We build packing lines for food and household goods, and our customers need a floor-mounted palletizing robot arm at the end of the line.
It takes cartons from a conveyor and sets them on low pallet loads, always upright.

1. Payload 20 kg, gripper included.
2. Reach 1,800 mm from the axis on which the arm swings to the middle of the tool face. The tool face must also rise to 900 mm above the floor.
3. With full load, a swing of 100 degrees in 1.5 s at most, and a half turn of the carton in the same time.
4. A fence stands behind the robot: what sticks out behind the swing axis, opposite the gripper, must stay within 700 mm of it.
5. Our floor plates have four M16 anchors, 252 mm apart fore and aft and 332 mm across. Grippers fit ISO 9409-1-80-6-M8 and need two 6 mm air lines and a 24 V signal cable.
6. Mass 260 kg at most. Fork trucks with 80 x 30 mm tines move it between lines.
7. Supply: three-phase 380 V, 4 kW. The control cabinet is a separate order.
8. Carton dust and splashed water: IP54, at 0 to 45 °C.
9. If power fails, the load must stay up.
10. Fitters must be able to regrease the drives and change any battery without taking a joint apart.
11. 150 robots a year. Works cost, without cabinet, EUR 14,000 at most.
12. We are a machine builder with our own machine shop. No single tool may cost more than EUR 15,000, and skilled welding hours are short.

The designer's answer:

**How many driven axes**

A carton that stays upright needs three movements of position and one turn about the vertical. A general six-axis arm would do it, but two of its drives would only hold the carton level. I drive four axes: waist, shoulder, elbow and flange.

Something must still keep the flange level. One way is a fifth servo at the wrist, with its own reducer, brake and cables. The other is two passive parallelograms: a rear link from the turntable to a bell crank at the elbow, and an upper link from there to the wrist. The linkage weighs about 25 kg, more than a small drive would. It needs no motor, no amplifier and no extra leads, and it stays level with the power off. The cost limit decides for the linkage.

A parallelogram must not fold flat. The crank's arms are 300 mm to the front and 280 mm to the rear. With the forearm level, the upper link still has a lever of 300 x sin 30° = 150 mm. With the arm fully back, the rear link has 280 x sin 28° = 131 mm. The controller couples the limits of shoulder and elbow to keep it so: the forearm stays between level and 102° down.

**Reach, height and the fence**

The shoulder stands 155 mm ahead of the waist axis and 390 mm above the floor. The lower arm is 750 mm, the forearm 775 mm, and the tool axis lies 165 mm ahead of the wrist pivot. The elbow opens to 152°, which puts the wrist √(750² + 775² + 2 x 750 x 775 x cos 28°) = 1,480 mm from the shoulder. Reach is 155 + 1,480 + 165 = 1,800 mm.

With the lower arm upright and the forearm level, the tool face is at 390 + 750 - 140 = 1,000 mm.

The elbow motor could sit down at the shoulder and work through a rod. That would take motor and reducer, 18.4 kg, off the elbow and save 18.4 x 9.81 x 0.73 = 132 N·m at the shoulder. It would also add a crank, a rod and their bearings behind the shoulder, where the fence is and where the rear link already runs. I put the elbow drive on the joint.

**What each axis must give**

I take 30 kg for the lower arm, 27 for the forearm with its motor, 25 for crank and links and 12 for the wrist.

*Waist.* At full reach the inertia is about 20 x 1.8² + 12 x 1.7² + 27 x 1.1² + 25 x 0.9² + 30 x 0.5² = 160 kg·m², or 170 with the turntable. A swing of 100° in 1.5 s needs 4 x 1.745 / 1.5² = 3.1 rad/s², so 530 N·m; the drive peaks at 1,200. The tilting moment is 9.81 x (36 + 20 + 30 + 23 + 15) = 1,220 N·m, and the reducer's own bearings take 2,450. A solid reducer would send the cables round the outside of a joint that turns ±170°. I choose a hollow one, with a 24-tooth pinion on an 86-tooth gear ahead of its 36.75 ratio, 131.7 in all.

*Shoulder.* Because the links hold the wrist level, its load acts at the wrist pivot: (20 + 12) x 9.81 x 1.48 = 465 N·m. With the arm's own weight I estimate 935 N·m, against 1,000 rated. This is the tightest axis.

*Elbow.* (20 + 12) x 9.81 x 0.775 = 243 N·m, and about 100 more for forearm and link, against 600 rated.

*Flange.* A 20 kg carton of 600 x 400 mm has 0.87 kg·m². A half turn in 1.5 s needs 5 N·m, against 95 rated.

All four servos have spring brakes. At the joint the shoulder's brake holds 16 x 141 = 2,256 N·m and the elbow's 12 x 121 = 1,452.

**One cheek, and a load in line with the waist axis**

A lower arm held between two cheeks would need two machined seats in line and a wider turntable. I bolt the shoulder reducer to a single cheek and hang the arm on its far side. The forearm then goes on the near side of the arm's head, which brings the tool back into line with the waist axis. The price is a twist in the lower arm, so I make it a closed box, which also carries the harness.

**Castings where it is heavy, sheet where it only covers**

At 150 a year a die is beyond the tooling limit, and welded arms would use the hours we lack and need machining after they distort. Sand casting needs only patterns and cores. It asks for draft, 1.5° on most faces, and for stock on every seat.

Base, turntable, crank and links are ductile iron. The upper link is a bar of only 36 x 22 mm, and iron is more than twice as stiff as aluminium in that section. Lower arm, forearm and wrist housing are A356 aluminium, hollow, with walls of 8 and 7 mm in the two arms; in iron they would weigh over two and a half times as much and overload the shoulder. The wrist hangs in a fork whose gap ends in 20 mm radii, because side loads bend the prongs there.

Aluminium doesn't bear the heads of 12.9 screws, so steel rings 6 mm thick lie under the output screws at shoulder and elbow.

The motors' covers are welded from laser-cut sheet, rolled or folded, and at the waist from sawn tube: steel on the turntable, aluminium on elbow and wrist. Cast covers would need patterns for no gain. The screwed lids seat on metal and squeeze a 3 mm foam gasket to 2 mm. The motors beneath are IP65 themselves.

**Pivots and stops**

Each link eye has two 32005 taper roller bearings, 25 x 47 x 15, and a lip seal on a hardened spacer; the wrist pivot has two more. The crank turns on a 100 x 150 x 20 crossed roller bearing round the lower arm's head. Polyurethane buffers stop waist, shoulder and elbow, and one more stops the arm from folding on to the turntable.

**Finding a way for fourteen leads**

Motor, encoder, earth, backup and tool leads and two air tubes enter a box at the rear, each through its own sealed hole. The harness lies in a loose turn in the pedestal, which takes up the waist's twist, and goes up a steel tube through the reducer. It climbs inside the lower arm, arches over the elbow between two brackets and enters the forearm. The bracket on the crank stands the harness off from the forearm to widen the arch. At the wrist the leads round the pivot in a free loop on the far side, clear of the closing links.

**Building and servicing it**

The waist reducer is screwed to the turntable on the bench, lowered on to the base and screwed from below. Shoulder reducer, lower arm and shoulder motor follow, then harness, crank, rear link, forearm, wrist and upper link. The screwed lids go on once the motors are plugged. The bottom plate closes the pedestal from below. If the robot slipped off the forks it would crush the fitter's arms, so it first goes on a stand: a steel frame 700 mm high, bolted to the shop floor, open in the middle and built for 500 kg, over twice the robot's mass. M16 screws through the four anchor holes hold it there before anyone reaches underneath. Diamond pins clock each reducer, and a 6 mm gauge pin finds zero at waist, shoulder and elbow. The encoders' backup cell sits behind a hatch in the base.

**Check against the brief**

- Payload 20 kg: to be tested. The shoulder has only 65 N·m in hand by estimate, which a small error in the estimated masses would use up. Its moment must first be summed from weighed parts; above 1,000 N·m it needs a lighter arm or a larger reducer.
- Reach: met, 1,800 mm to the nearest millimetre, but only with the tool face about 250 mm above the floor. Height: met, 1,000 mm against 900, out to 1,095 mm from the axis.
- Swing and half turn: the torques suffice by estimate; to be tested.
- Fence: met, about 590 mm of the 700 allowed from the axis at the rear link's upper eye as the arm meets its buffer, and under 640 with the buffer squeezed.
- Anchors, tool face, air and signal: met, with four 18 mm holes at 252 x 332 mm, six M8 threads on an 80 mm circle round a 50 mm recess, two 6 mm tubes and a 24 V socket.
- Mass: met by estimate, about 230 kg against 260; to be weighed. Tines: met, but only from the rear: the pockets are 94 x 34 mm inside, and the tines must stop at their front ends, because the shoulder motor's cable loop hangs in line with one of them, less than 50 mm further on. A driver who pushed on could tear a 380 V lead, so a 6 mm plate welded across each pocket's front end stops the tine. Balance on the forks is to be tested.
- Supply: 380 V met. 4 kW is to be tested: the motors add up to 8.25 kW, so the controller must cap the robot's total draw at 4 kW. That cap isn't in the model yet; it belongs in the cabinet's order, and the swing must be timed with it on.
- IP54 and 0 to 45 °C: to be tested.
- Load stays up: met, by the brake torques above: 2,256 N·m against 935 at the shoulder, 1,452 against about 343 at the elbow.
- Service: met, no joint comes apart. The elbow's nipple is under the head cover, and the wrist's drain is behind the gripper.
- Cost: not costed. Four drives, the passive linkage and sand castings serve it, but the works cost at 150 a year must be added up against EUR 14,000 before release.
- Tools and welding: not shown. Each pattern with its core boxes needs a price under EUR 15,000, and the seams of covers, fork pockets and terminal box must be timed against the welders' free hours.

One weak spot stays open: in a crash at full speed the waist's 22 mm stop pin bends and must be renewed. I have yet to work out whether it still stops the arm as it bends; if not, pin and buffers must grow. Another is in the arms: the aluminium castings depend on the foundry delivering temper T6, and their fatigue strength at the fork and the arm's foot is still to be proved. A break there would drop the arm and its carton, so both arm castings must pass a fatigue test at full load, and every batch a hardness test for T6. Thicker walls, if they prove necessary, would eat into the shoulder's small reserve. The covers keep out splashes only; this robot has no explosion protection and must not stand where gas or raised dust can make the air explosive.

The stand is shop equipment and isn't in the model below. I will release no robot until the stand is built, the stop pin is shown to stop the arm and the castings have passed their fatigue test.

design.py (build123d, millimetres) builds the pieces and their assembly, and ends with product, the parts list, where each made piece names the folder of its shop programs. Its other words: bodies: what moves as one, the first standing still; joins: how the copies of a body hold; joints: a tree, each at 0 in the pose drawn; flexible: thin and springy; loops: pins that close a linkage; couples: gears, screws, belts and cables; cables: drawn only; order: each copy with the way it comes from, and how far; show: about six seconds of the product at work; stands: false if it is held, hung or bolted down; mounted: what a wall, door or bench holds; yearly: how many are made in a year; spec: the ratings, loads, sizes and flows of such a product; drives: what moves each axis; tools: tool points with their payload; unit: two parts of one bought reducer or screw; tolerances: datums, sizes and fits that matter, by piece. Part 1 of 5:

FILE: design.py
"""Four-axis palletizing robot with enclosed motors: 20 kg, 1,800 mm reach."""
import math
from collections import namedtuple
from functools import cache

from build123d import *


# Inside corners of the castings are drawn sharp, where the pattern maker would wipe a fillet
# Arm pieces lie in their own XY plane; their z runs across the robot from the waist axis, positive on the motor side.


def polar(radius, angle, centre=(0, 0)):
    return (centre[0] + radius * math.cos(math.radians(angle)), centre[1] + radius * math.sin(math.radians(angle)))


def circle_of(diameter, count, start=0, centre=(0, 0)):
    return [polar(diameter / 2, start + 360 * k / count, centre) for k in range(count)]


def corners(dx, dy, centre=(0, 0)):
    return [(centre[0] + i * dx, centre[1] + j * dy) for i, j in ((1, 1), (-1, 1), (-1, -1), (1, -1))]


def turned(points, angle, centre=(0, 0)):
    return [polar(math.hypot(x, y), math.degrees(math.atan2(y, x)) + angle, centre) for x, y in points]


# ---- linkage
SHOULDER = (155, 390)
ARM_LENGTH, ARM_ANGLE = 750, 125
FOREARM_LENGTH, FOREARM_ANGLE = 775, -28
CRANK_FRONT, CRANK_REAR = polar(300, 30), polar(280, 155)
TOOL_AHEAD, TOOL_BELOW = 165, 140
ELBOW = polar(ARM_LENGTH, ARM_ANGLE, SHOULDER)
WRIST = polar(FOREARM_LENGTH, FOREARM_ANGLE, ELBOW)
LINK_FOOT = (SHOULDER[0] + CRANK_REAR[0], SHOULDER[1] + CRANK_REAR[1])
ORIGIN = (0, 0)

# ---- shop sizes
DRAFT = 1.5
PITCH = {3: 0.5, 4: 0.7, 5: 0.8, 6: 1.0, 8: 1.25, 10: 1.5, 12: 1.75}
TAP_DRILL = {3: 2.5, 4: 3.3, 5: 4.2, 6: 5.0, 8: 6.8, 10: 8.5, 12: 10.2}
CLEAR = {3: 3.4, 4: 4.5, 5: 5.5, 6: 6.6, 8: 9, 10: 11, 12: 13.5}
THREAD_DEPTH = {4: 10, 5: 12, 6: 15, 8: 21, 10: 22, 12: 24}
LEAD_IN = 0.4
TOOLING_HOLE = 5.5  # by these the castings are screwed down for milling
SPIGOT_PLAY, PILOT_PLAY, PIN_PLAY, PIN_PRESS = 0.04, 0.02, 0.02, 0.03  # the pilots hold each motor within 0.03 of its reducer's axis
REAMED = 0.3  # what the drill leaves for the reamer
PORT, PORT_PITCH, PORT_DRILL, PORT_THREAD, PORT_STAND = 10, 1, 9, 11, 0.5  # M10x1, for grease: in on one side of each reducer, out on the other
NIPPLE_THREAD, DRAIN_LENGTH = 5.5, 8  # DIN 71412 A, DIN 906
SMALL_DOWEL, LARGE_DOWEL, DOWEL_SLIP = (6, 16, 9), (8, 20, 12), 0.03  # diamond pins: diameter, length, how far it is pressed in
DOWEL_HEAD_PLAY, DOWEL_PRESS, DOWEL_LAND, DOWEL_FLANK = 0.02, 0.02, 1, 30  # each clocks its joint, and leaves the pilot 0.13 or more either way along the radius
ZERO_HOLE, ZERO_DEPTH, ZERO_BOSS = 6, 10, 9.5  # at zero, the pose as drawn, a gauge pin goes through two such holes at waist, shoulder and elbow
BUFFER_SEAT, BUFFER_SLEEVE, BUFFER_HOLE, BUFFER_SINK = 5, 8, 7.7, 11.5  # each buffer's screw is tight on a sleeve, its head below the buffer's stroke

# ---- servo motors with brake and encoder, and cycloidal reducers
Servo = namedtuple("Servo", "frame length pilot pcd screw shaft shaft_length end_screw brake")
WAIST_SERVO = Servo(100, 215, 95, 115, 8, 22, 45, 8, 72)
SHOULDER_SERVO = Servo(130, 228, 110, 145, 8, 22, 55, 8, 36)
ELBOW_SERVO = Servo(130, 190, 110, 145, 8, 22, 55, 8, 36)
WRIST_SERVO = Servo(80, 145, 70, 90, 6, 19, 35, 6, 26)
SERVO_FLANGE, SERVO_PILOT, ENCODER_LENGTH = 12, 3, 28
KEY, KEY_LENGTH, KEY_FROM_END = 6, 20, 4  # DIN 6885 A
KEYWAY_W, KEYWAY_DEPTH, SHAFT_PLAY = 6.04, 2.8, 0.02
Plug = namedtuple("Plug", "thread nut height barrel length")  # angled, with a coupling nut
LARGE_PLUG, SMALL_PLUG, SOCKET_THREAD, SOCKET_ROOT = Plug(23, 27, 22, 20, 48), Plug(17, 21, 18, 16, 34), 6, 12
BACK_SOCKETS = (((0, -45), 168), ((0, 45), 210))  # power and encoder, on the brakes of shoulder and elbow: place, and where the lead points
# On the side of the other two motors, with a finger's room between the nuts: how far out, across and up, and the lead's angle from upward
WAIST_SOCKETS, WRIST_SOCKETS = ((45.5, 0, 134, 180), (45.5, 0, 176, 220)), ((40, 10, 58, 0), (40, -18, 81, 0))
Reducer = namedtuple("Reducer", "od flange pilot pilot_length body body_length output length pcd count screw out_pcd out_count out_screw out_turn dowel dowel_at sleeve ratio")
SHOULDER_REDUCER = Reducer(189, 18, 160, 32, 158, 40, 130, 48, 175, 16, 8, 100, 12, 12, 0, LARGE_DOWEL, polar(34, 15), 38, 141)
ELBOW_REDUCER = Reducer(183, 16, 152, 28, 150, 34, 116, 42, 168, 16, 8, 74, 9, 10, 0, LARGE_DOWEL, polar(41, 20), 38, 121)
WRIST_REDUCER = Reducer(114, 16, 90, 16, 92, 28, 80, 30, 102, 16, 5, 66, 6, 6, 15, SMALL_DOWEL, polar(33, 105), 28, 51)
OUTPUT_PILOT, OUTPUT_SPIGOT, OUTPUT_RECESS = 50, 4, 5
FACE_CORD, FACE_GROOVE, HUB_SEAL = 3, (2.3, 4), 14  # O-rings between two faces: cord; depth and width of the room; bore of the one round each hub's grease way
INPUT_NOSE, INPUT_GAP = 22, 8
CORD, CORD_GROOVE, CORD_AT = 2, (1.5, 2.7), 7  # the O-ring on each reducer's pilot; depth and width of its groove
CORD_LEAD_IN = (2, 20)  # length and angle of the cone by which that ring enters its bore
SCREW_RING_T, MOTOR_THREAD = 6, 16
SCREW_RING_W = {SHOULDER_REDUCER: 31, ELBOW_REDUCER: 22}  # the screws' full preload bears on the arm with under 90 MPa

# ---- waist drive
WAIST_SEAT, WAIST_CARRIER, WAIST_CARRIER_TOP, CARRIER_SEAL = 116, 176, 184, 110
WAIST_CASE, WAIST_CASE_FOOT, WAIST_PILOT, WAIST_PILOT_TOP = 252, 128, 200, 180
WAIST_RATIO = 36.75
MODULE, PINION_TEETH, GEAR_TEETH, BACKLASH = 2, 24, 86, 0.1
WAIST_MOTOR_ANGLE = 196
WAIST_BOLTS, WAIST_BOLT_SEAT, WAIST_BOLT_SPOT, CARRIER_DOWEL = circle_of(142, 9, 30), 96, 20, polar(71, 10)
WAIST_CASE_BOLTS, WAIST_CASE_SEAT, WAIST_CASE_DOWEL = circle_of(233, 14, WAIST_MOTOR_ANGLE), 139, circle_of(233, 28, WAIST_MOTOR_ANGLE)[13]
CARRIER_WAYS, CARRIER_WAY, GREASE_WAY = circle_of(92, 3, 90), 12, 8  # round the three cranks; the grease comes up through the first
WAIST_MOTOR = polar(MODULE * (PINION_TEETH + GEAR_TEETH) / 2, WAIST_MOTOR_ANGLE)
GEAR_Z, GEAR_WIDTH, GEAR_WEB, GEAR_BORE, GEAR_RECESS = 190, 16, 7, 70, 150
GEAR_SCREWS, GEAR_FILLET = circle_of(82, 6), 1
PINION_Z, PINION_WIDTH, PINION_HUB, PINION_LENGTH = 189, 18, 38, 41
TUBE_OD, TUBE_ID, TUBE_FLANGE, TUBE_FLANGE_T, TUBE_LENGTH, TUBE_SEAT = 50, 42, 78, 6, 116, 220
TUBE_SCREWS = circle_of(66, 3, 90)
TUBE_SEAL = (50, 72, 8)
GUIDE_BORE, GUIDE_ROUND, GUIDE_NECK, GUIDE_COLLAR, GUIDE_SEAT, GUIDE_SKIRT, GUIDE_TOP, GUIDE_PLAY = 40, 7, 56, 60, 98, 8, 5.5, 0.2  # the harness bends over it, clear of the turning tube

# ---- base
FOOT, FOOT_CORNER, FOOT_T, PAD_T, PAD_FROM, RELIEF_AT, RELIEF_W, RELIEF_H = 380, 45, 16, 22, 88, 69, 50, 3
ANCHOR_HOLE, ANCHOR_LONG, ANCHOR_SHORT = 18, 166, 126
JACKS, ANCHORS = corners(ANCHOR_LONG, ANCHOR_SHORT), corners(ANCHOR_SHORT, ANCHOR_LONG)
CONE_FOOT, CONE_TOP, BASE_TOP, BASE_WALL, BASE_ROOF = 159, 126, 126, 10, 94
DUCT_HALF, DUCT_END_HALF, DUCT_END, DUCT_FLARE, DUCT_TOP = 92, 108, -262, -222, 106
DUCT_WINDOW = (156, 66, 53)  # width, height, middle
DUCT_SCREWS = corners(96, 38, (0, DUCT_WINDOW[2]))
HATCH_FACE, HATCH_HALF, HATCH_TOP = -193, 68, 79
HATCH_WINDOW = (104, 50, 44)
HATCH_WALL, HATCH_BUSH = (128, 138), (10, 3.8)  # a wall shuts the battery and the loop of its lead off from the pedestal; the bush for that lead
HATCH_SCREWS = corners(61, 28, (0, HATCH_WINDOW[2]))
BOTTOM_PLATE, BOTTOM_OPENING, BOTTOM_SEAT = 296, 270, 7  # closes the pedestal, on a ledge above the sole, and carries the harness's loose turn
BOTTOM_SCREWS, BOTTOM_THREAD = circle_of(283, 8, 22.5), 8
WAIST_LUG, WAIST_TOOTH, TOOTH_END = (-166, 72, 52, 154), 18, -186  # middle, length, width, top; the tooth that is milled from it
WAIST_BUFFER, WAIST_BUFFER_AT, WAIST_BUFFER_SCREW = (44, 26), (-154, 140), (-169, 134)  # the screw stands outside the stop pin's path
WAIST_ZERO = (-167, 0)
BASE_PORT_AT, BASE_PORT_Z, BASE_PORT_BOSS = 140, 105, (28, 60, 117)  # width, foot and top of the nipple's boss
MARK_HOLE, MARK_DEPTH, MARK_HOLES = 2.5, 5, ((127, 117), (129, 111))  # radius and height of the two small holes under the stop pin
SIDE_PLATE = (136, 70)
COVER_T = 2
TERMINAL_PLATE, TERMINAL_T, TERMINAL_Z = (256, 114), 5, 60
TERMINAL_SCREWS = [(y, TERMINAL_Z + z) for y in (-120, 120) for z in (-50, 0, 50)]
TERMINAL_BOX = (130, 100, 3, 130)  # width, height, wall, length
TERMINAL_RING_W, TERMINAL_LID_SCREWS = 10, [(x, TERMINAL_Z + y) for x in (-57, 0, 57) for y in (-42, 42)]
Bulkhead = namedtuple("Bulkhead", "thread pitch body body_length shank nut")
POWER_SOCKET, SIGNAL_SOCKET = Bulkhead(50, 1.5, 58, 22, 16, 55), Bulkhead(25, 1.5, 32, 20, 16, 30)
AIR_FITTING, TOOL_SOCKET = Bulkhead(14, 1, 16, 20, 22, 17), Bulkhead(20, 1.5, 24, 24, 14, 24)
AIR_ELBOW, TOOL_PLUG = Plug(AIR_FITTING.thread, 17, 14, 12, 18), Plug(TOOL_SOCKET.thread, 24, 36, 14, 24)
POWER_AT, SIGNAL_AT, AIR_AT = (-18, TERMINAL_Z), (33, TERMINAL_Z + 18), [(y, TERMINAL_Z - 25) for y in (20, 41)]
# Each lead has a sealed hole of its own into the terminal box: its diameter, and its column and row in the entry frame
LEADS = {"Waist power": (9, -2, 1), "Elbow power": (9, -1, 1), "Waist encoder": (6, 0, 1), "Elbow encoder": (6, 1, 1), "Wrist encoder": (6, 2, 1),
         "Shoulder power": (11, -2, 0), "Wrist power": (8, -1, 0), "Backup": (4, 0, 0), "Shoulder encoder": (6, 1, 0), "Tool": (7, 2, 0),
         "Base earth": (4, -2, -1), "Arm earth": (4, -1, -1), "Air 1": (6, 1, -1), "Air 2": (6, 2, -1)}
ENTRY_FRAME, ENTRY_WINDOW, ENTRY_PITCH, ENTRY_AT = (100, 58, 14), (76, 42), (14, 13), (0, DUCT_WINDOW[2])
ENTRY_SCREWS = corners(44.5, 23, ENTRY_AT)
BUNDLE, BASE_EARTH, BOX_EARTH, LID_EARTH = 39, (-92, DUCT_WINDOW[2]), (0, 91), (-44, 29)
LUG_T, TOOTHED_T = 0.8, 0.6  # ring terminal M5, toothed washer DIN 6798
BOARD, BOARD_T, STANDOFF = (94, 44), 1.6, 6
BOARD_SCREWS, BOARD_PLUG, BOARD_CELL = corners(42, 17), (30, 0), (-16, 3)
BOARD_LEAD_AT = (BOARD_PLUG[0], HATCH_WINDOW[2])
CELL_PEGS = [(BOARD_CELL[0] + x, BOARD_CELL[1]) for x in (-8.5, 8.5)]

# ---- turntable
DISC_R, DISC_Z, DECK_R, DECK_Z, DECK_TOP, DECK_HALF = 152, 157, 174, 166, 187, 168
DECK_FLAT, DECK_PAD = (-106, 76), (14, 217)  # width and top of the pads behind the fork pockets
DRUM_R, DRUM_TOP, CHAMBER_TOP = 120, 222, 210
MOTOR_BOSS_R, MOTOR_BOSS_TOP, PINION_ROOM, PINION_FLOOR = 62, 225, 76, 174
MOTOR_PLATE, MOTOR_PLATE_T = 104.6, 13
MOTOR_PLATE_SCREWS = circle_of(88, 4)
CHEEK_R, CHEEK_NEAR, CHEEK_FAR, CHEEK_SEAT = 110, 27, -45, -26
CHEEK_TOE, CHEEK_HEEL, PLINTH_NEAR, PLINTH_TOP, PLINTH_HEEL = 170, 50, 85, 270, 66
CHEEK_LUG, LUG_R = -28, 146
# The arm's angles at which its buffers meet the two anvils, 4 and 7 degrees before it would reach the rear link, and the side of each
SHOULDER_STOPS, ANVIL_TIP, ANVIL_TIP_W, ANVIL_ROOT = ((127.5, 1), (6, -1)), 152, 16, (60, 86)
SHOULDER_ZERO, SHOULDER_DRAIN = (130, 154.5), (142.5, 14)  # radius and angle; angle and z
LUG_NEAR, REAR_PIVOT_FACE = -84, -124
DECK_TOOLING = [polar(163, a) for a in (28, 56, 160, 228, 304)]
TABLE_TOOLING = [polar(LUG_R - 12, CHEEK_LUG, SHOULDER), (LINK_FOOT[0] - 10, LINK_FOOT[1] - 150), (LINK_FOOT[0] + 6, LINK_FOOT[1] - 66), (122, 244), (162, 244)]
STOP_PIN_AT, STOP_PIN = (148, 0), (22, 28)  # meets its buffers at 170.3 degrees; in a crash at speed it bends, and is renewed
STOP_PIN_SEAT, STOP_PIN_BOSS, STOP_PIN_THREAD = 28, 22, 10
POCKET_TUBE, POCKET_Z, POCKET_PLATE_T, POCKET_PLATE_FOOT = (100, 40, 3), 211, 6, 160
POCKET_LENGTH, POCKET_X = DECK_FLAT[1] - DECK_FLAT[0], sum(DECK_FLAT) / 2
POCKET_SCREWS, POCKET_SCREW_Z = (-70, 0, 70), 176.5
WAIST_DRAIN = polar(58, 290)
BOX, BOX_WALL, BOX_FOOT, BOX_TOP = 110, 2.5, 226, 469
BOX_SCREW_Z, BOX_SCREW_SPAN = MOTOR_BOSS_TOP + 6, 22
PLUG_BOX, PLUG_BOX_Z = (138, 98, 58), 381
CABLE_HOLE, PLUG_BOX_HOLE_AT = 44, 25.5  # a finished M23 plug passes
BOX_WINDOW, PLUG_BOX_SCREWS = (84, 124), [*corners(61, 41), (0, 41), (0, -41)]

# ---- shrouds: each outline is drawn round circles (x, y, radius)
SHROUD_T, LID_T, RING_T, RING_W = 2, 3, 6, 12
GASKET_T, GASKET_SET, GASKET_SPACER = 3, 2, 7  # closed-cell foam, free and fitted; each lid seats on metal
BUSH, BUSH_HOLES = (4, 48, 1.5, 2), (-13, 6)  # length, flange, its thickness, oversize; where its two leads pass
SHOULDER_OUTLINE = [(0, 0, 96), (-82, -96, 6), (82, -96, 6)]
FLANGE_R, FLANGE_RIM, FLANGE_T, FLANGE_SPIGOT = 109, 5, 20, 5
SHOULDER_SHROUD_END = 289
FLANGE_SCREWS = [polar(102.5, a) for a in range(-15, 196, 15)]
FLANGE_LOW_SCREWS = [(-14, -91), (14, -91)]
SHROUD_TOP_SCREWS, SHROUD_LOW_SCREWS, SHROUD_SCREW_Z = (12, 45, 135, 168), (27, 82), 14.5
SHOULDER_LID_SCREWS = [*(polar(88, a) for a in (2, 37, 72, 108, 143, 178)), (-84.5, -46), (84.5, -46), *((x, -94) for x in (-80, -40, 0, 40, 80))]
SHROUD_CABLE = (28, 229)  # the hole and its bush lie clear of the welded seam
ELBOW_OUTLINE = [(77, -21, 55), (-56, 25, 88), (-15, -19, 101)]
ELBOW_SHROUD_END, ROOT_T, ELBOW_MOTOR_TURN, ELBOW_LID_COUNT = 254, 4, -20, 12
ROOT_SCREWS = turned([(84, 30), (84, -30), (0, -88), (-100, -40), (-100, 36)], ELBOW_MOTOR_TURN)
ELBOW_CABLE, ELBOW_CABLE_FLOOR = (102, -31), 14

# ---- lower arm
ARM_NEAR, ARM_FAR, ARM_WALL, ARM_EDGE = -84, -208, 8, 12
ARM_PARTING = (ARM_NEAR + ARM_FAR) / 2
ARM_FOOT_R, ARM_HEAD_R, ARM_HALF_LOW, ARM_HALF_HIGH = 116, 78, 83, 76  # the flank toward the rear link keeps the lesser width throughout
ARM_TOE, ARM_FOOT_THREAD = [(-27, 64), (-16, 106), (30, 124)], (-47, -87)
TOE_WALL, TOE_WALL_R, TOE_WALL_AT, ARM_FILLET = 9, 73, 12, 6  # behind the open toe a wall runs from flank to flank round the hub, and closes the box
TOE_LIP, TOE_RUN_OUT = 18, [(5, -246), (-50, -144), (-130, -116)]  # x and z of that wall's sloping edge
ARM_ZERO, ARM_EARTH = polar(SHOULDER_ZERO[0], SHOULDER_ZERO[1] - ARM_ANGLE), (20, 0)
ARM_HUB_FACE, ARM_HUB_D, ARM_PAD, SCOOP_R, HEAD_WINDOW = CHEEK_SEAT - SHOULDER_REDUCER.length, 140, -104, 68, 100
ARM_CLAMP_AT = (106, 0)  # holds the harness in the foot
ARM_PAD_END, ARM_PAD_RAMP = 175, 50  # the thick wall runs on under the stop finger, and tapers out
ACCESS_AT, ACCESS_PLATE, ACCESS_WINDOW, ACCESS_SCREWS = (316, 534), (82, 60), (56, 34), (35, 24)
ARM_EYE_AT, ARM_EYE = 46, 36
ARM_TOOLING = [(x, y) for x in (0, ARM_LENGTH) for y in (-18, 18)]
FINGER_AT, FINGER, FINGER_END, FINGER_SCREW_Z, FINGER_FLAT, FINGER_STOCK = 133, (38, 52), -6, -26, 40, 4.5
FINGER_FOOT, FINGER_FOOT_TOP, FINGER_FOOT_LEAN = (64, 88), -50, 20
HEAD_COVER, HEAD_COVER_HOLE, HEAD_COVER_GAP, HEAD_SCREWS = 126, 40, 0.2, circle_of(114, 6, -60)
BUFFER = (34, 34, 20)

# ---- forearm: rows of (x, bottom, top, far side, near side)
FOREARM_ROWS = [(0, -108, 116, -36, 50), (110, -74, 109, -36, 50), (220, -47, 100, -36, 50), (330, -32, 95, -37, 49), (440, -24, 88, -38, 47),
                (550, -19, 78, -39, 45), (660, -18, 64, -41, 44), (770, -22, 42, -42, 43)]
FOREARM_NEAR, FOREARM_FAR, FOREARM_WALL, FOREARM_EDGE, FOREARM_SEAT = 50, -36, 7, 11, -14
HEAD_OUTLINE, HEAD_PAD = [(0, 0, 112), (-54, 27, 95)], 52
WINDOW_AT, WINDOW, WINDOW_RIM = (321, 36), (98, 52), 3.5
HARNESS_HOLE_AT, HARNESS_HOLE, HARNESS_HOLE_THREADS = (147, 25), (52, 38), [(147, 56), (147, -24)]
# Before the fork the harness leaves through the far wall and is clipped, so that it rounds the wrist pivot outside the plane in which forearm and link close on the wrist
HARNESS_EXIT_AT, HARNESS_EXIT, FOREARM_CLIP_AT, FOREARM_CLIP_FACE, CLIP_BOSS = (552, 29), (84, 38), (640, 40), -52, (24, 40)
FORK_GAP, FORK_FROM, FORK_R, FORK_HALF = 24, 700, 38, 64
FORK_ROOT = 20  # the gap ends in a round root, because the wrist's side load bends the prongs there
FOREARM_TAB, TAB_R = 110, 164
# The forearm's angles at which its two strikers meet the bell crank's buffers, and the side of each
FOREARM_STOPS, STRIKER_W, STOP_FACE = ((-103, 1), (0.3, -1)), 34, -54
# The fold stop: at this angle of the elbow a buffer on the forearm's far side meets an anvil on the lower arm, 11 degrees before the wrist would reach the turntable
FOLD_STOP, FOLD_AT, FOLD_Z = -5, (225, -2), -60
FOLD_LUG, FOLD_FOOT, FOLD_ANVIL, FOLD_STOCK, FOLD_GAP = (40, 26), (60, 56), (40, 24), 3.5, 6
ELBOW_ZERO, ELBOW_ZERO_FACES = (110, 52), (-41, -49)  # radius and angle; the faces of its bosses on forearm and crank
FOREARM_ZERO, ELBOW_DRAIN = polar(ELBOW_ZERO[0], ELBOW_ZERO[1] - FOREARM_ANGLE), (119.5, 270, 19)  # radius, angle and z
WRIST_CAP_T, WRIST_CAP_SCREWS = 6, circle_of(62, 4, 73)
WRIST_PIN_D, WRIST_PIN_COLLAR, WRIST_PIN_HALF, WRIST_SEAL, WRIST_SHIM = 32, (38, 4), 45, (30, 47, 7), (46.8, 37, 0.5)
ARM_BRACKET_AT, ARM_BRACKET_ANGLE, ARM_BRACKET, BRACKET_T, HOLDER_T = (124, 66), 136, (112, 30), 3, 4
ARM_BRACKET_SCREWS, ARM_CLIP_AT, SLEEVE = [(8, -8), (24, -8)], 92, 30
# The leads pack to these sizes up the arm and at the wrist, and the rubber of each clamp and clip closes on them
ARM_BUNDLE, WRIST_BUNDLE, TOOL_BUNDLE, CLAMP_STROKE = 22, 18, 14, 1
Clip = namedtuple("Clip", "bundle loop width screw reach")
ARM_CLIP, WRIST_CLIP, CLIP_BAND, CLIP_TAB = Clip(ARM_BUNDLE, SLEEVE, 10, 4, 22), Clip(WRIST_BUNDLE, 21, 12, 5, 17), 1, 1.6

# ---- bell crank and links
CRANK_NEAR, CRANK_FAR, CRANK_RING_FAR, CRANK_RING_R = -56, -74, -80, 96
CRANK_BEARING_PRESS, RETAINER_NIP = 0.03, 0.2
CRANK_RING_NEAR = CRANK_NEAR - RETAINER_NIP  # the bearing stands proud, so that the retainer clamps it
CRANK_PARTING = (CRANK_NEAR + CRANK_FAR) / 2
CRANK_BEARING, CRANK_SEAT, CRANK_SHOULDER = (100, 150, 20), 150.06, 138
RETAINER, RETAINER_SCREWS = (138, 184, 4), circle_of(168, 8, 22.5)
CRANK_LUG_R, CRANK_LUG_ANGLE, CRANK_LUG_W, CRANK_LUG_TOP = 150, 235, 40, -39
ELBOW_BUFFER, ELBOW_BUFFER_Z = (40, 16, 18), -47.5
CRANK_BRACKET = [(-23, 27), (-23, -27), (90, -27), (114, -33), (172, -33), (172, 8), (153, 27)]  # seen from the clamp, along the harness
CRANK_BRACKET_WEB, CRANK_BRACKET_STEP = 128, 50  # cranked away from the forearm, so that the harness's arch bends on 3.5 diameters or more at every angle
CRANK_BRACKET_SCREWS, CLAMP_AT, CLAMP_ANGLE, CLAMP_SCREWS = [(190, 124), (210, 138)], (71, 220), -30, (14, 21)
FRONT_PIVOT_FACE, CRANK_TOOLING = -34, [(-184, 60), *(polar(CRANK_LUG_R + x, CRANK_LUG_ANGLE) for x in (-12, 12))]
EYE_R, EYE_W, PIVOT_GAP, PIN_D, PIN_SEAT, PIN_HEAD, BOSS_W = 35, 46, 2, 25, 20, (33, 3), 36.5
BEARING_OD, BEARING_T, BEARING_CUP = 47, 15, 11.5  # taper roller bearing 32005
CIRCLIP_T, GROOVE_D, GROOVE_W, SPACER_T, WASHER = 1.75, 49.5, 1.85, 9.5, (36, 4)  # DIN 472
GROOVE_AT = SPACER_T + BEARING_T + CIRCLIP_T / 2 - PIVOT_GAP - EYE_W / 2
PIVOT_SEAL, SPACER_LEAD_IN, SPACER_PLAY = (35, 47, 7), (0.5, 1.2), 0.05  # shaft seal DIN 3760, flush in the eye, on the spacer
CAP_D, CAP_T, CAP_SPIGOT, CAP_SEAT, CAP_PRY = 56, 2.5, 3, 50, 1  # a screwdriver goes under the rim
EYE_BORE = BEARING_OD - 0.06  # grips a bearing or a cap
UPPER_TOOLING, REAR_TOOLING = (-2, 0, 2), (0.075, 0.38, 0.93)
UPPER_BAR, UPPER_POCKET, UPPER_PITCH = (36, 22), (142, 23, 6), 168
REAR_BAR, REAR_BOW, REAR_POCKET, REAR_POCKETS = (60, 28), 115, (42, 9), ((0.12, 0.35), (0.41, 0.66), (0.72, 0.9))

# ---- wrist
BOWL_R, WRIST_ROOM_R, BOWL_RIM, BOWL_FOOT, BOWL_BACK, WRIST_FLOOR = 68, 57, -4, -62, 98, -50
NECK_R, WRIST_SEAT, TONGUE_R, TONGUE_HALF = 58, -96, 34, 21
HORN_NEAR, HORN_FAR = -57, -70
HORN = [(84, -50), (196, -50), (214, 0), (232, 130), (250, 178), (224, 176), (84, 4)]
WRIST_MOTOR_TURN = 45
WRIST_PORT, WRIST_ZERO, NOTCH, NECK_NOTCH = (135, -72), -16, 5, 14  # angle and z of the nipple; at zero the notches of neck and flange are in line
LIP = [(34, BOWL_RIM), (8, 2), (-8, 9), (-8, 14), (19, 14), (23, 24), (10, 33), (-46, 33), (-70, 52), (-70, BOWL_RIM)]
LIP_SCREWS = ((22, -8), (44, 12))  # angle and height
COVER_STAY, CLINCH_HOLE = (150, 62), 6.4  # a third screw holds the cover to the horn
WRIST_TOOLING = [COVER_STAY, (216, 62), (216, 118), (36, -12)]
WRIST_OUTLINE = [(28, -9, 30), (14, 15, 40), (-48.5, 41.5, 13.5), (-48.5, -56, 13.5), (-2.5, -39.5, 30)]
WRIST_COVER_TOP, WRIST_BUSH_AT, WRIST_BUSH_HOLE = 103, (-31, -28), 25  # air and tool lines leave the lid on the near side, clear of the upper link
# The harness is clipped on a ledge behind the cover, which drops over it with a notch
WRIST_CLIP_AT, WRIST_CLIP_TURN, WRIST_LEDGE, WRIST_NOTCH_AT, WRIST_NOTCH = (-111, 45), -60, (32, 38, 18), 28, 24
COVER_TAB, COVER_TAB_SCREWS = (142, 162, -48), [(152, -17), (152, -38)]
SEAM_SCREWS, SEAM_STRIP = (8, 22, 56, 92), (20, 4)
FITTING_X, FITTING_LEAF, FITTING_LEG, FITTING_SCREWS = 101, (64, -73, -3), (28, -45, -11), [(120, -18), (120, -38)]
FITTING_AIR, FITTING_TOOL = [(-19, 94), (-19, 118)], (-53, 110)
TOOL_D, TOOL_RECESS, TOOL_RECESS_DEPTH, TOOL_PCD, TOOL_PIN = 100, 50, 6, 80, 8  # ISO 9409-1-80-6-M8
TOOL_T = TOOL_BELOW + WRIST_SEAT - WRIST_REDUCER.length
TOOL_SIDE_SCREWS, TOOL_DRAIN_HOLE = (-76, 0), 12

SIDE = Plane.XZ  # the arm's plane, as the base and the turntable see it
FLOOR = Plane(origin=(TOOL_AHEAD, 0, 0), x_dir=(1, 0, 0), z_dir=(0, 1, 0))  # level, on the tool axis, as the wrist sees it


# ---- features

def prism(sketch, z0, z1, plane=Plane.XY, mode=Mode.ADD):
    extrude([plane.offset(z0) * face for face in sketch.faces()], amount=abs(z1 - z0), dir=plane.z_dir * (1 if z1 > z0 else -1), mode=mode)


def drawn(sketch, z0, z1, edge=0, draft=DRAFT):
    """The sketch drawn from z0 to z1 with draft, and the far rim rounded."""
    face = sketch.faces()[0]
    solid = Solid.extrude(face, (0, 0, abs(z1 - z0)))
    solid = solid.draft([f for f in solid.faces() if abs(f.normal_at().Z) < 0.5], Plane.XY, draft)
    if edge:
        solid = solid.fillet(edge, solid.faces().sort_by(Axis.Z)[-1].edges())
    return Pos(0, 0, z0) * (solid if z1 > z0 else solid.mirror(Plane.XY))


def both_ways(sketch, parting, z0, z1, edge=0, draft=DRAFT):
    return drawn(sketch, parting, z0, edge, draft) + drawn(sketch, parting, z1, edge, draft)


def rounds(points, d, z0, z1, plane=Plane.XY, mode=Mode.ADD):
    with Locations(*[plane.location * Pos(x, y, (z0 + z1) / 2) for x, y in points]):
        Cylinder(d / 2, abs(z1 - z0), mode=mode)


def holes(points, d, z0, z1, plane=Plane.XY):
    rounds(points, d, z0, z1, plane, Mode.SUBTRACT)


def tapped(points, d, z, way, plane=Plane.XY, depth=0):
    """Blind threads from the face at z, along way (1 or -1)."""
    depth = depth or THREAD_DEPTH[d]
    holes(points, d, z - way, z + way * depth, plane)
    holes(points, TAP_DRILL[d], z, z + way * (depth + 3 * PITCH[d]), plane)


def reamed(points, d, z, way, depth, plane=Plane.XY):
    """Blind reamed holes from the face at z, along way."""
    holes(points, d, z - way, z + way * depth, plane)
    holes(points, d - REAMED, z, z + way * (depth + 1), plane)


def dowel_seat(at, dowel, z, way, plane=Plane.XY):
    reamed([at], dowel[0], z, way, dowel[2] + 1, plane)


def port(plane, length):
    """A grease way from the plane's origin inward, with its thread."""
    holes([ORIGIN], PORT, 1, -PORT_THREAD, plane)
    holes([ORIGIN], PORT_DRILL, 0, -length, plane)


def turn(profile, plane=Plane.XY, mode=Mode.ADD):
    """A profile of (radius, z) revolved about the plane's normal."""
    revolve(plane * (Plane.XZ * Face(Wire.make_polygon(profile))), Axis(plane.origin, plane.z_dir), mode=mode)


def cord_lead_in(d, z, plane=Plane.XY):
    """The mouth, at z, of a bore that an O-ring enters along the plane's normal."""
    length, angle = CORD_LEAD_IN
    turn([(0, z), (d / 2 + length * math.tan(math.radians(angle)), z), (d / 2, z + length), (0, z + length)], plane, Mode.SUBTRACT)


def disc(radius, at=ORIGIN):
    with BuildSketch() as sketch:
        with Locations(at):
            Circle(radius)
    return sketch.sketch


def pad(width, height, radius, at=ORIGIN, angle=0):
    with BuildSketch() as sketch:
        with Locations(at):
            SlotOverall(width, height, rotation=angle) if radius >= height / 2 else RectangleRounded(width, height, radius, rotation=angle)
    return sketch.sketch


def figure(points, radius=0):
    with BuildSketch() as sketch:
        add(Face(Wire.make_polygon(points)))
        if radius:
            fillet(sketch.vertices(), radius)
    return sketch.sketch


def tangents(circles):
    """For each circle of an outline: the direction of the outward normal where the outline meets it and leaves it."""
    leave = [math.degrees(math.atan2(v - y, u - x) - math.acos((r - s) / math.hypot(u - x, v - y))) for (x, y, r), (u, v, s) in zip(circles, circles[1:] + circles[:1])]
    return [(leave[k - 1], leave[k - 1] + (leave[k] - leave[k - 1]) % 360) for k in range(len(circles))]


def wrapped(circles, grow=0):
    """The outline drawn round the circles, counter-clockwise."""
    arcs = [[polar(r + grow, a, (x, y)) for a in (meet, (meet + leave) / 2, leave)] for (x, y, r), (meet, leave) in zip(circles, tangents(circles))]
    with BuildSketch() as sketch:
        with BuildLine():
            for arc, following in zip(arcs, arcs[1:] + arcs[:1]):
                ThreePointArc(*arc)
                Line(arc[2], following[0])
        make_face()
    return sketch.sketch


def facing(point, angle, z):
    """An upright plane through the point at height z, whose normal points along the angle."""
    return Plane(origin=(*point, z), x_dir=(*polar(1, angle + 90), 0), z_dir=(*polar(1, angle), 0))


def radial(radius, angle, z, centre=ORIGIN, plane=Plane.XY):
    """The plane that touches a cylinder about the centre."""
    return Plane(plane.location * facing(polar(radius, angle, centre), angle, z).location)


def hollow_corners(sketch):
    """The vertices at which an outline turns sharply."""
    edges = sketch.edges()
    kink = lambda v: [e.tangent_at(0 if (e @ 0 - Vector(v)).length < 1e-4 else 1) for e in edges if min((e @ t - Vector(v)).length for t in (0, 1)) < 1e-4]
    return [v for v in sketch.vertices() if len(t := kink(v)) == 2 and abs(t[0].dot(t[1])) < 0.999]


# ---- base

def corner_pad():
    with BuildSketch() as corner:
        RectangleRounded(FOOT + 1, FOOT + 1, FOOT_CORNER)
        with Locations((PAD_FROM + FOOT / 2, PAD_FROM + FOOT / 2)):
            Rectangle(FOOT, FOOT, mode=Mode.INTERSECT)
        fillet(hollow_corners(corner.sketch_local), 6)
    return corner.sketch


@cache
def base_body(stock=0):
    with BuildPart() as base:
        add(drawn(pad(FOOT, FOOT, FOOT_CORNER), 0, FOOT_T, 2))
        add([Rot(0, 0, 90 * k) * drawn(corner_pad(), 0, PAD_T, 2) for k in range(4)])
        with BuildSketch(Plane.XZ) as cone:
            Polygon((0, 0), (CONE_FOOT + 12, 0), (CONE_FOOT + 12, FOOT_T - 1), (CONE_FOOT, FOOT_T), (CONE_TOP + 0.5, BASE_TOP - 8), (CONE_TOP - 0.04 * stock, BASE_TOP + stock), (0, BASE_TOP + stock), align=None)
            fillet([v for v in cone.vertices() if (v.X, v.Y) in ((CONE_FOOT, FOOT_T), (CONE_TOP + 0.5, BASE_TOP - 8))], 12)
        revolve(axis=Axis.Z)
        side = [(-60, DUCT_HALF), (DUCT_FLARE + 22, DUCT_HALF), (DUCT_FLARE, DUCT_END_HALF), (DUCT_END - 20, DUCT_END_HALF)]
        add(drawn(figure([*side, *((x, -y) for x, y in side[::-1])], 10), 0, DUCT_TOP, 5))
        add(drawn(pad(2 * HATCH_HALF + 3, 130, 8, (0, HATCH_FACE + 45)), 0, HATCH_TOP, 4))
        add(drawn(pad(*WAIST_LUG[1:3], 4, (WAIST_LUG[0], 0)), DUCT_TOP - 30, WAIST_LUG[3], 2))
        width, foot, top = BASE_PORT_BOSS
        add(drawn(pad(width, 2 * width, 6, (0, BASE_PORT_AT + (BASE_PORT_Z - foot) * math.tan(math.radians(DRAFT)) - width)), foot, top, 3))
        split(bisect_by=Plane.YZ.offset(DUCT_END), keep=Keep.TOP)
        split(bisect_by=SIDE.offset(-HATCH_FACE), keep=Keep.BOTTOM)
    return base.part


@cache
def base_room():
    """The inside of the pedestal, its rear duct and the battery hatch"""
    with BuildPart() as room:
        ledge = [(BOTTOM_OPENING / 2 - 2, -20), (BOTTOM_OPENING / 2, -3), (BOTTOM_OPENING / 2, FOOT_T)]
        turn([(0, -20), *ledge, (CONE_FOOT - BASE_WALL, FOOT_T), (CONE_TOP - 1, BASE_ROOF - 8), (CONE_TOP - 10, BASE_ROOF), (0, BASE_ROOF)])
        prism(pad(*DUCT_WINDOW[:2], 10, (0, DUCT_WINDOW[2])), -60, DUCT_END - 10, Plane.YZ)
        prism(pad(*(size + 16 for size in HATCH_WINDOW[:2]), 12, (0, HATCH_WINDOW[2])), HATCH_WALL[0], CONE_FOOT, SIDE, Mode.SUBTRACT)
        prism(pad(*HATCH_WINDOW[:2], 4, (0, HATCH_WINDOW[2])), HATCH_WALL[1], 10 - HATCH_FACE, SIDE)
    return room.part


BASE_PORT, BASE_PORT_LENGTH = radial(BASE_PORT_AT, 90, BASE_PORT_Z), BASE_PORT_AT - CARRIER_WAYS[0][1] + 5
TOOTH_CUTTER = 20


def make_base():
    with BuildPart() as base:
        add(base_body())
        add(base_room(), mode=Mode.SUBTRACT)
        with PolarLocations(RELIEF_AT, 4):
            Box(RELIEF_W, 2 * FOOT, 2 * RELIEF_H, mode=Mode.SUBTRACT)
        holes(ANCHORS, ANCHOR_HOLE, 0, PAD_T)
        holes([ORIGIN], BOTTOM_PLATE + 2, 0, BOTTOM_SEAT)
        tapped(BOTTOM_SCREWS, 4, BOTTOM_SEAT, 1, depth=BOTTOM_THREAD)
        holes(JACKS, 12, 0, PAD_T)  # threads of the levelling screws
        for radius, z in MARK_HOLES:
            holes([ORIGIN], MARK_HOLE, 2, -MARK_DEPTH, radial(radius, 0, z))
        # waist stop and zero
        for way in (1, -1):
            prism(pad(2 * WAIST_LUG[1], TOOTH_CUTTER, TOOTH_CUTTER / 2, (TOOTH_END + WAIST_LUG[1], way * (WAIST_TOOTH + TOOTH_CUTTER) / 2)), BASE_TOP, WAIST_LUG[3], mode=Mode.SUBTRACT)
        holes([WAIST_BUFFER_SCREW], 6, -WAIST_TOOTH / 2, WAIST_TOOTH / 2, SIDE)
        reamed([WAIST_ZERO], ZERO_HOLE, WAIST_LUG[3], -1, ZERO_DEPTH)
        # waist reducer, its seals and its grease
        holes([ORIGIN], WAIST_CARRIER + SPIGOT_PLAY, WAIST_SEAT, BASE_TOP)
        middle, (depth, width) = (CARRIER_SEAL + FACE_CORD) / 2, FACE_GROOVE
        prism(framed(disc(middle + width / 2), disc(middle - width / 2)), WAIST_SEAT - depth, WAIST_SEAT, mode=Mode.SUBTRACT)
        holes([ORIGIN], TUBE_SEAL[1], WAIST_SEAT - TUBE_SEAL[2], WAIST_SEAT)
        holes([ORIGIN], GUIDE_COLLAR, GUIDE_SEAT, WAIST_SEAT)
        holes([ORIGIN], GUIDE_NECK, BASE_ROOF, GUIDE_SEAT)
        holes(WAIST_BOLTS, CLEAR[12], BASE_ROOF, WAIST_SEAT)
        holes(WAIST_BOLTS, WAIST_BOLT_SPOT, BASE_ROOF, WAIST_BOLT_SEAT)
        dowel_seat(CARRIER_DOWEL, LARGE_DOWEL, WAIST_SEAT, -1)
        port(BASE_PORT, BASE_PORT_LENGTH)
        holes(CARRIER_WAYS[:1], GREASE_WAY, BASE_PORT_Z, WAIST_SEAT)
        tapped(DUCT_SCREWS, 6, DUCT_END, 1, Plane.YZ)
        tapped([(-BASE_EARTH[0], BASE_EARTH[1])], 5, DUCT_END, 1, Plane.YZ)
        holes([BOARD_LEAD_AT], HATCH_BUSH[0], *HATCH_WALL, SIDE)
        tapped(HATCH_SCREWS, 4, -HATCH_FACE, -1, SIDE)
    return base.part


# ---- turntable

def deck_outline(grow=0):
    with BuildSketch() as deck:
        Circle(DECK_R)
        Rectangle(3 * DECK_R, 2 * DECK_HALF + 2 * grow, mode=Mode.INTERSECT)
        add(pad(POCKET_LENGTH, 2 * DECK_HALF + 2 * grow, 6, (POCKET_X, 0)))
    return deck.sketch


@cache
def turntable_deck(stock=0):
    with BuildPart() as deck:
        add(drawn(deck_outline(4), DECK_Z, DECK_TOP, draft=1.5))
        add([drawn(pad(POCKET_LENGTH - 2, DECK_PAD[0] + 3, 4, (POCKET_X, way * (DECK_HALF + (3 - DECK_PAD[0]) / 2))), DECK_TOP - 1, DECK_PAD[1], draft=1.2) for way in (1, -1)])
        add([drawn(outline, DECK_Z, DISC_Z - stock) for outline in (disc(DISC_R), disc(STOP_PIN_BOSS, STOP_PIN_AT))])
        add(drawn(disc(DRUM_R + 1), DECK_TOP, DRUM_TOP, 3))
        add(drawn(disc(MOTOR_BOSS_R + 1, WAIST_MOTOR), DECK_TOP, MOTOR_BOSS_TOP + stock))
    return deck.part


@cache
def turntable_cheek(stock=0):
    """The round cheek that holds the shoulder reducer, on its plinth, with a lug and the two anvils of the arm's buffers."""
    nose = polar(CHEEK_R - 1, -24, SHOULDER)
    front = lambda z: CHEEK_TOE + (nose[0] - CHEEK_TOE) * (z - DECK_TOP) / (nose[1] - DECK_TOP)
    with BuildPart() as cheek:
        prism(figure([(CHEEK_HEEL, DECK_TOP), (CHEEK_TOE, DECK_TOP), nose, (SHOULDER[0] - CHEEK_R + 1, SHOULDER[1])]), CHEEK_FAR, CHEEK_NEAR - 3, SIDE)
        prism(figure([(PLINTH_HEEL, DECK_TOP), (CHEEK_TOE, DECK_TOP), (front(PLINTH_TOP), PLINTH_TOP), (PLINTH_HEEL, PLINTH_TOP)]), CHEEK_NEAR - 3, PLINTH_NEAR, SIDE)
        fillet([e for e in cheek.edges() if e.center().X > CHEEK_TOE and e.center().Z < PLINTH_TOP - 1 and abs(e.center().Y + PLINTH_NEAR) < 0.1], 8)
        rounds([SHOULDER], 2 * CHEEK_R, CHEEK_FAR, CHEEK_NEAR + stock, SIDE)
        prism(pad(60, 26, 6, polar(LUG_R - 30, CHEEK_LUG, SHOULDER), CHEEK_LUG), CHEEK_FAR, CHEEK_NEAR - 3, SIDE)
        face = FINGER[1] / 2 + BUFFER[2]
        anvil = [(ANVIL_ROOT[0], face), (ANVIL_TIP, face), (ANVIL_TIP, face + ANVIL_TIP_W), ANVIL_ROOT]
        for angle, side in SHOULDER_STOPS:
            prism(figure(turned([(x, side * y) for x, y in anvil[::side]], angle, SHOULDER), 3), CHEEK_FAR, FINGER_END, SIDE)
        recess = [(PLINTH_HEEL + 42, DECK_TOP + 6), (front(DECK_TOP + 6) - 18, DECK_TOP + 6), (front(PLINTH_TOP + 20) - 18, PLINTH_TOP + 20), (PLINTH_HEEL + 42, PLINTH_TOP + 20)]
        prism(figure(recess, 8), PLINTH_NEAR - 22, PLINTH_NEAR, SIDE, Mode.SUBTRACT)
        hollow = [(CHEEK_HEEL + 32, DRUM_TOP + 4), (DRUM_R + 4, DRUM_TOP + 4), (DRUM_R + 6, DECK_TOP + 6), (front(DECK_TOP + 6) - 18, DECK_TOP + 6), (front(PLINTH_TOP - 12) - 18, PLINTH_TOP - 12), (CHEEK_HEEL + 32, PLINTH_TOP - 12)]
        prism(figure(hollow, 6), CHEEK_FAR, PLINTH_NEAR - 38, SIDE, Mode.SUBTRACT)
        prism(pad(46, 30, 15, (-12, DECK_TOP + 38), 30), DRUM_R + 14, DECK_R + 60, Plane.YZ, Mode.SUBTRACT)
    return cheek.part


@cache
def turntable_post(stock=0):
    """The post that carries the foot of the rear link."""
    x, z = LINK_FOOT
    with BuildPart() as post:
        prism(figure([(x - 28, DECK_TOP), (x + 52, DECK_TOP), (x + 46, z - 40), (x + 20, z), (x - 26, z - 10), (x - 46, z - 110)]), REAR_PIVOT_FACE + 3, LUG_NEAR - 6, SIDE)
        prism(figure([(x - 14, DRUM_TOP + 20), (x + 36, DRUM_TOP + 20), (x + 32, z - 48), (x - 16, z - 48), (x - 30, z - 112)], 8), LUG_NEAR - 24, LUG_NEAR, SIDE, Mode.SUBTRACT)
        rounds([LINK_FOOT], 2 * EYE_R, REAR_PIVOT_FACE - stock, LUG_NEAR + stock, SIDE)
    return post.part


def on_shoulder(points):
    return turned(points, 0, SHOULDER)


def on_waist_motor(points):
    return turned(points, 0, WAIST_MOTOR)


def case_screws(reducer, centre=ORIGIN):
    return circle_of(reducer.pcd, reducer.count, 180 / reducer.count, centre)


def output_screws(reducer, centre=ORIGIN):
    return circle_of(reducer.out_pcd, reducer.out_count, reducer.out_turn, centre)


def case_dowel(reducer, centre=ORIGIN):
    return polar(reducer.pcd / 2, 180, centre)


def motor_screws(servo, angle=0):
    return circle_of(servo.pcd, 4, 45 + angle)


def pin_seat(at, face, way, back, plane=Plane.XY):
    """The seat of a pivot pin, from the face along way, and the room for its screw and cap."""
    holes([at], PIN_D + PIN_PLAY, face, face + way * PIN_SEAT, plane)
    holes([at], EYE_BORE, face + way * PIN_SEAT, back, plane)


CHEEK_PORT, CHEEK_PORT_LENGTH = radial(CHEEK_R, *SHOULDER_DRAIN, SHOULDER, SIDE), CHEEK_R - SHOULDER_REDUCER.pilot / 2 + 2

def make_turntable():
    pocket_screws = [(POCKET_X + x, POCKET_SCREW_Z) for x in POCKET_SCREWS]
    with BuildPart() as table:
        add([turntable_deck(), turntable_cheek(), turntable_post()])
        split(bisect_by=SIDE.offset(DECK_HALF), keep=Keep.BOTTOM)
        split(bisect_by=SIDE.offset(-DECK_HALF), keep=Keep.TOP)
        # waist reducer, gear chamber and motor
        holes([ORIGIN], WAIST_PILOT + PILOT_PLAY, DISC_Z, CHAMBER_TOP)
        cord_lead_in(WAIST_PILOT + PILOT_PLAY, DISC_Z)
        holes([ORIGIN], TUBE_OD + SPIGOT_PLAY, CHAMBER_TOP, DRUM_TOP)
        holes([ORIGIN], TUBE_FLANGE + 2, TUBE_SEAT, DRUM_TOP)
        tapped(WAIST_CASE_BOLTS, 10, DISC_Z, 1)
        dowel_seat(WAIST_CASE_DOWEL, SMALL_DOWEL, DISC_Z, 1)
        holes(TUBE_SCREWS, 5, CHAMBER_TOP, DRUM_TOP)
        holes([WAIST_DRAIN], PORT, CHAMBER_TOP, DRUM_TOP)
        holes([WAIST_MOTOR], PINION_ROOM, PINION_FLOOR, MOTOR_BOSS_TOP)
        tapped(waist_plate_screws(), 6, MOTOR_BOSS_TOP, -1)
        holes([STOP_PIN_AT], STOP_PIN[0], DISC_Z, DISC_Z + STOP_PIN_SEAT)
        holes([WAIST_ZERO], ZERO_HOLE, DECK_Z, DECK_TOP)
        # shoulder reducer and its motor flange
        holes([SHOULDER], SHOULDER_REDUCER.pilot + PILOT_PLAY, CHEEK_FAR, CHEEK_NEAR, SIDE)
        holes([SHOULDER], SHOULDER_REDUCER.od + 2, CHEEK_FAR, CHEEK_SEAT, SIDE)
        cord_lead_in(SHOULDER_REDUCER.pilot + PILOT_PLAY, CHEEK_SEAT, SIDE.shift_origin((SHOULDER[0], 0, SHOULDER[1])))
        tapped(case_screws(SHOULDER_REDUCER, SHOULDER), 8, CHEEK_SEAT, 1, SIDE)
        dowel_seat(case_dowel(SHOULDER_REDUCER, SHOULDER), SMALL_DOWEL, CHEEK_SEAT, 1, SIDE)
        port(CHEEK_PORT, CHEEK_PORT_LENGTH)
        holes([polar(*SHOULDER_ZERO, SHOULDER)], ZERO_HOLE, CHEEK_FAR, FINGER_END, SIDE)
        tapped(on_shoulder(FLANGE_SCREWS + FLANGE_LOW_SCREWS), 5, CHEEK_NEAR, -1, SIDE)
        holes(DECK_TOOLING, TOOLING_HOLE, DECK_Z, DECK_TOP)
        holes(TABLE_TOOLING, TOOLING_HOLE, REAR_PIVOT_FACE, PLINTH_NEAR, SIDE)
        pin_seat(LINK_FOOT, REAR_PIVOT_FACE, 1, LUG_NEAR, SIDE)
        for way in (1, -1):
            tapped(pocket_screws, 10, way * DECK_HALF, -way, SIDE)
    return table.part


def waist_plate_screws():
    """Three of the four: the fourth would stand over the centre gear."""
    return on_waist_motor(MOTOR_PLATE_SCREWS[1:])


# ---- lower arm

def arm_outline(inset=0):
    with BuildSketch() as outline:
        Circle(ARM_FOOT_R - inset)
        with Locations((ARM_LENGTH, 0)):
            Circle(ARM_HEAD_R - inset)
        Polygon((0, inset - ARM_HALF_LOW), (ARM_LENGTH, inset - ARM_HALF_HIGH), (ARM_LENGTH, ARM_HALF_HIGH - inset), (0, ARM_HALF_HIGH - inset), align=None)
        fillet([v for v in hollow_corners(outline.sketch_local) if v.X < ARM_LENGTH / 2], 220 + inset)
        fillet(hollow_corners(outline.sketch_local), 120 + inset)
    return outline.sketch


ARM_HEAD = (ARM_LENGTH, 0)
FOLD_ANGLE = FOREARM_ANGLE + FOLD_STOP - ARM_ANGLE
FOLD_ANVIL_AT = turned([(FOLD_AT[0], FOLD_AT[1] - BUFFER[2] - FOLD_ANVIL[1] / 2)], FOLD_ANGLE, ARM_HEAD)[0]
ELBOW_FACE = FOREARM_SEAT - ELBOW_REDUCER.length
CRANK_BEARING_BACK = ELBOW_FACE - CRANK_BEARING[2]


@cache
def lower_arm_body(stock=0):
    with BuildPart() as arm:
        add(both_ways(arm_outline(), ARM_PARTING, ARM_NEAR, ARM_FAR, ARM_EDGE))
        add(drawn(disc(ARM_HUB_D / 2), ARM_NEAR, ARM_HUB_FACE + (stock + OUTPUT_SPIGOT) * bool(stock)))
        fillet(rim_at(arm, ARM_HUB_D, ARM_NEAR), ARM_FILLET)
        add(drawn(disc(ELBOW_REDUCER.output / 2, ARM_HEAD), ARM_NEAR, CRANK_BEARING_BACK + stock))
        if stock:
            add(drawn(disc(CRANK_BEARING[0] / 2 + stock + 1, ARM_HEAD), ARM_NEAR, ELBOW_FACE + OUTPUT_SPIGOT + stock))
        add(drawn(pad(FINGER[0] + 2, FINGER[1] + 2 * FINGER_STOCK, 5, (FINGER_AT, 0)), ARM_NEAR, FINGER_END, 3))
        add(drawn(pad(*FINGER_FOOT, 18, (FINGER_AT, 0)), ARM_NEAR, FINGER_FOOT_TOP, draft=FINGER_FOOT_LEAN))
        add(drawn(disc(ZERO_BOSS, ARM_ZERO), ARM_PAD, FINGER_FOOT_TOP))
        add(drawn(pad(*FOLD_ANVIL, 4, FOLD_ANVIL_AT, FOLD_ANGLE), ARM_NEAR - ARM_WALL + 2, FOREARM_FAR - FOLD_GAP, 2))
    return arm.part


def toe_side(wall=0):
    """What lies on the toe's side of the wall that closes the foot."""
    with BuildSketch() as side:
        with Locations((TOE_WALL_AT + wall, 0)):
            Rectangle(2 * ARM_FOOT_R, 3 * ARM_FOOT_R, align=(Align.MAX, Align.CENTER))
        Circle(TOE_WALL_R + TOE_WALL - wall, mode=Mode.SUBTRACT)
    return side.sketch


@cache
def lower_arm_room():
    """The inside of the arm, open at the far side of foot and head"""
    with BuildSketch() as inside:
        add(arm_outline(ARM_WALL))
        add(toe_side(TOE_WALL), mode=Mode.SUBTRACT)
        fillet(hollow_corners(inside.sketch_local), 10)
    ramp = [(-ARM_FOOT_R, ARM_NEAR), (-ARM_FOOT_R, ARM_PARTING), (ARM_PAD_END - 3 * ARM_PAD_RAMP, ARM_PAD - 3 * (ARM_NEAR - ARM_WALL - ARM_PAD)), (ARM_PAD_END + ARM_PAD_RAMP, ARM_NEAR - ARM_WALL), (ARM_PAD_END + ARM_PAD_RAMP, ARM_NEAR)]
    with BuildPart() as room:
        add(drawn(inside.sketch, ARM_PARTING, ARM_NEAR - ARM_WALL, ARM_FILLET))
        prism(figure(ramp), -ARM_FOOT_R, ARM_FOOT_R, SIDE, Mode.SUBTRACT)
        holes([ARM_HEAD], 2 * ARM_HEAD_R, ARM_PAD, ARM_NEAR)
        add(both_ways(inside.sketch, ARM_PARTING, ARM_PAD, ARM_FAR + ARM_WALL, ARM_FILLET))
        add(drawn(disc(SCOOP_R), ARM_FAR + 20, ARM_FAR - 15))
        add(drawn(disc(HEAD_WINDOW / 2, ARM_HEAD), ARM_FAR + 12, ARM_FAR - 15))
        add([drawn(pad(*ACCESS_WINDOW, 8, (x, 0)), ARM_NEAR - 12, ARM_NEAR + 12) for x in ACCESS_AT])
        turn([(0, 60), (ARM_EYE / 2, 60), (ARM_EYE / 2, 130), (0, 140)], facing(ORIGIN, -math.degrees(math.acos(ARM_EYE_AT / ARM_FOOT_R)), ARM_PARTING))
    return room.part


@cache
def lower_arm_toe():
    """The open end of the box: its flanks end in round lips, and the wall round the hub runs out on the near plate."""
    toe = [*ARM_TOE, *((x, ARM_FOOT_R + 36) for x in (ARM_TOE[-1][0], -ARM_FOOT_R - 36))]
    end = figure([*toe, *((x, -y) for x, y in toe[::-1])], 14)
    with BuildSketch() as pocket:
        Circle(ARM_FOOT_R - TOE_LIP)
        add(toe_side(), mode=Mode.INTERSECT)
        fillet(hollow_corners(pocket.sketch_local), 6)
    with BuildPart() as run_out:
        prism(figure([*TOE_RUN_OUT, (TOE_RUN_OUT[-1][0], 0), (ARM_FOOT_R, 0), (ARM_FOOT_R, TOE_RUN_OUT[0][1])], 30), -ARM_FOOT_R, ARM_FOOT_R, SIDE)
        rounds([ORIGIN], 2 * (TOE_WALL_R + 2 * TOE_WALL), ARM_FAR, 0, mode=Mode.INTERSECT)
    with BuildPart() as room:
        add([drawn(end, ARM_PARTING, ARM_PAD, 4), drawn(end, ARM_PARTING, ARM_FAR - 15)])
        add(run_out.part, mode=Mode.SUBTRACT)
        add(both_ways(pocket.sketch, ARM_PARTING, ARM_PAD, ARM_FAR + ARM_WALL, 4))
    return room.part


def access_screws():
    return [p for x in ACCESS_AT for p in corners(*ACCESS_SCREWS, (x, 0))]


SPOT_DEPTH, EARTH_SPOT = 2, 26
ARM_SCREW_SEAT = ARM_PAD + SPOT_DEPTH
ARM_HUBS = ((SHOULDER_REDUCER, ORIGIN, ARM_HUB_FACE), (ELBOW_REDUCER, ARM_HEAD, ELBOW_FACE))
HUB_SEAL_SEAT = HUB_SEAL + 2 * FACE_CORD, FACE_GROOVE[0] - OUTPUT_RECESS + OUTPUT_SPIGOT


def hub_port(at):
    return Plane(origin=(*at, ARM_SCREW_SEAT), x_dir=(1, 0, 0), z_dir=(0, 0, -1))
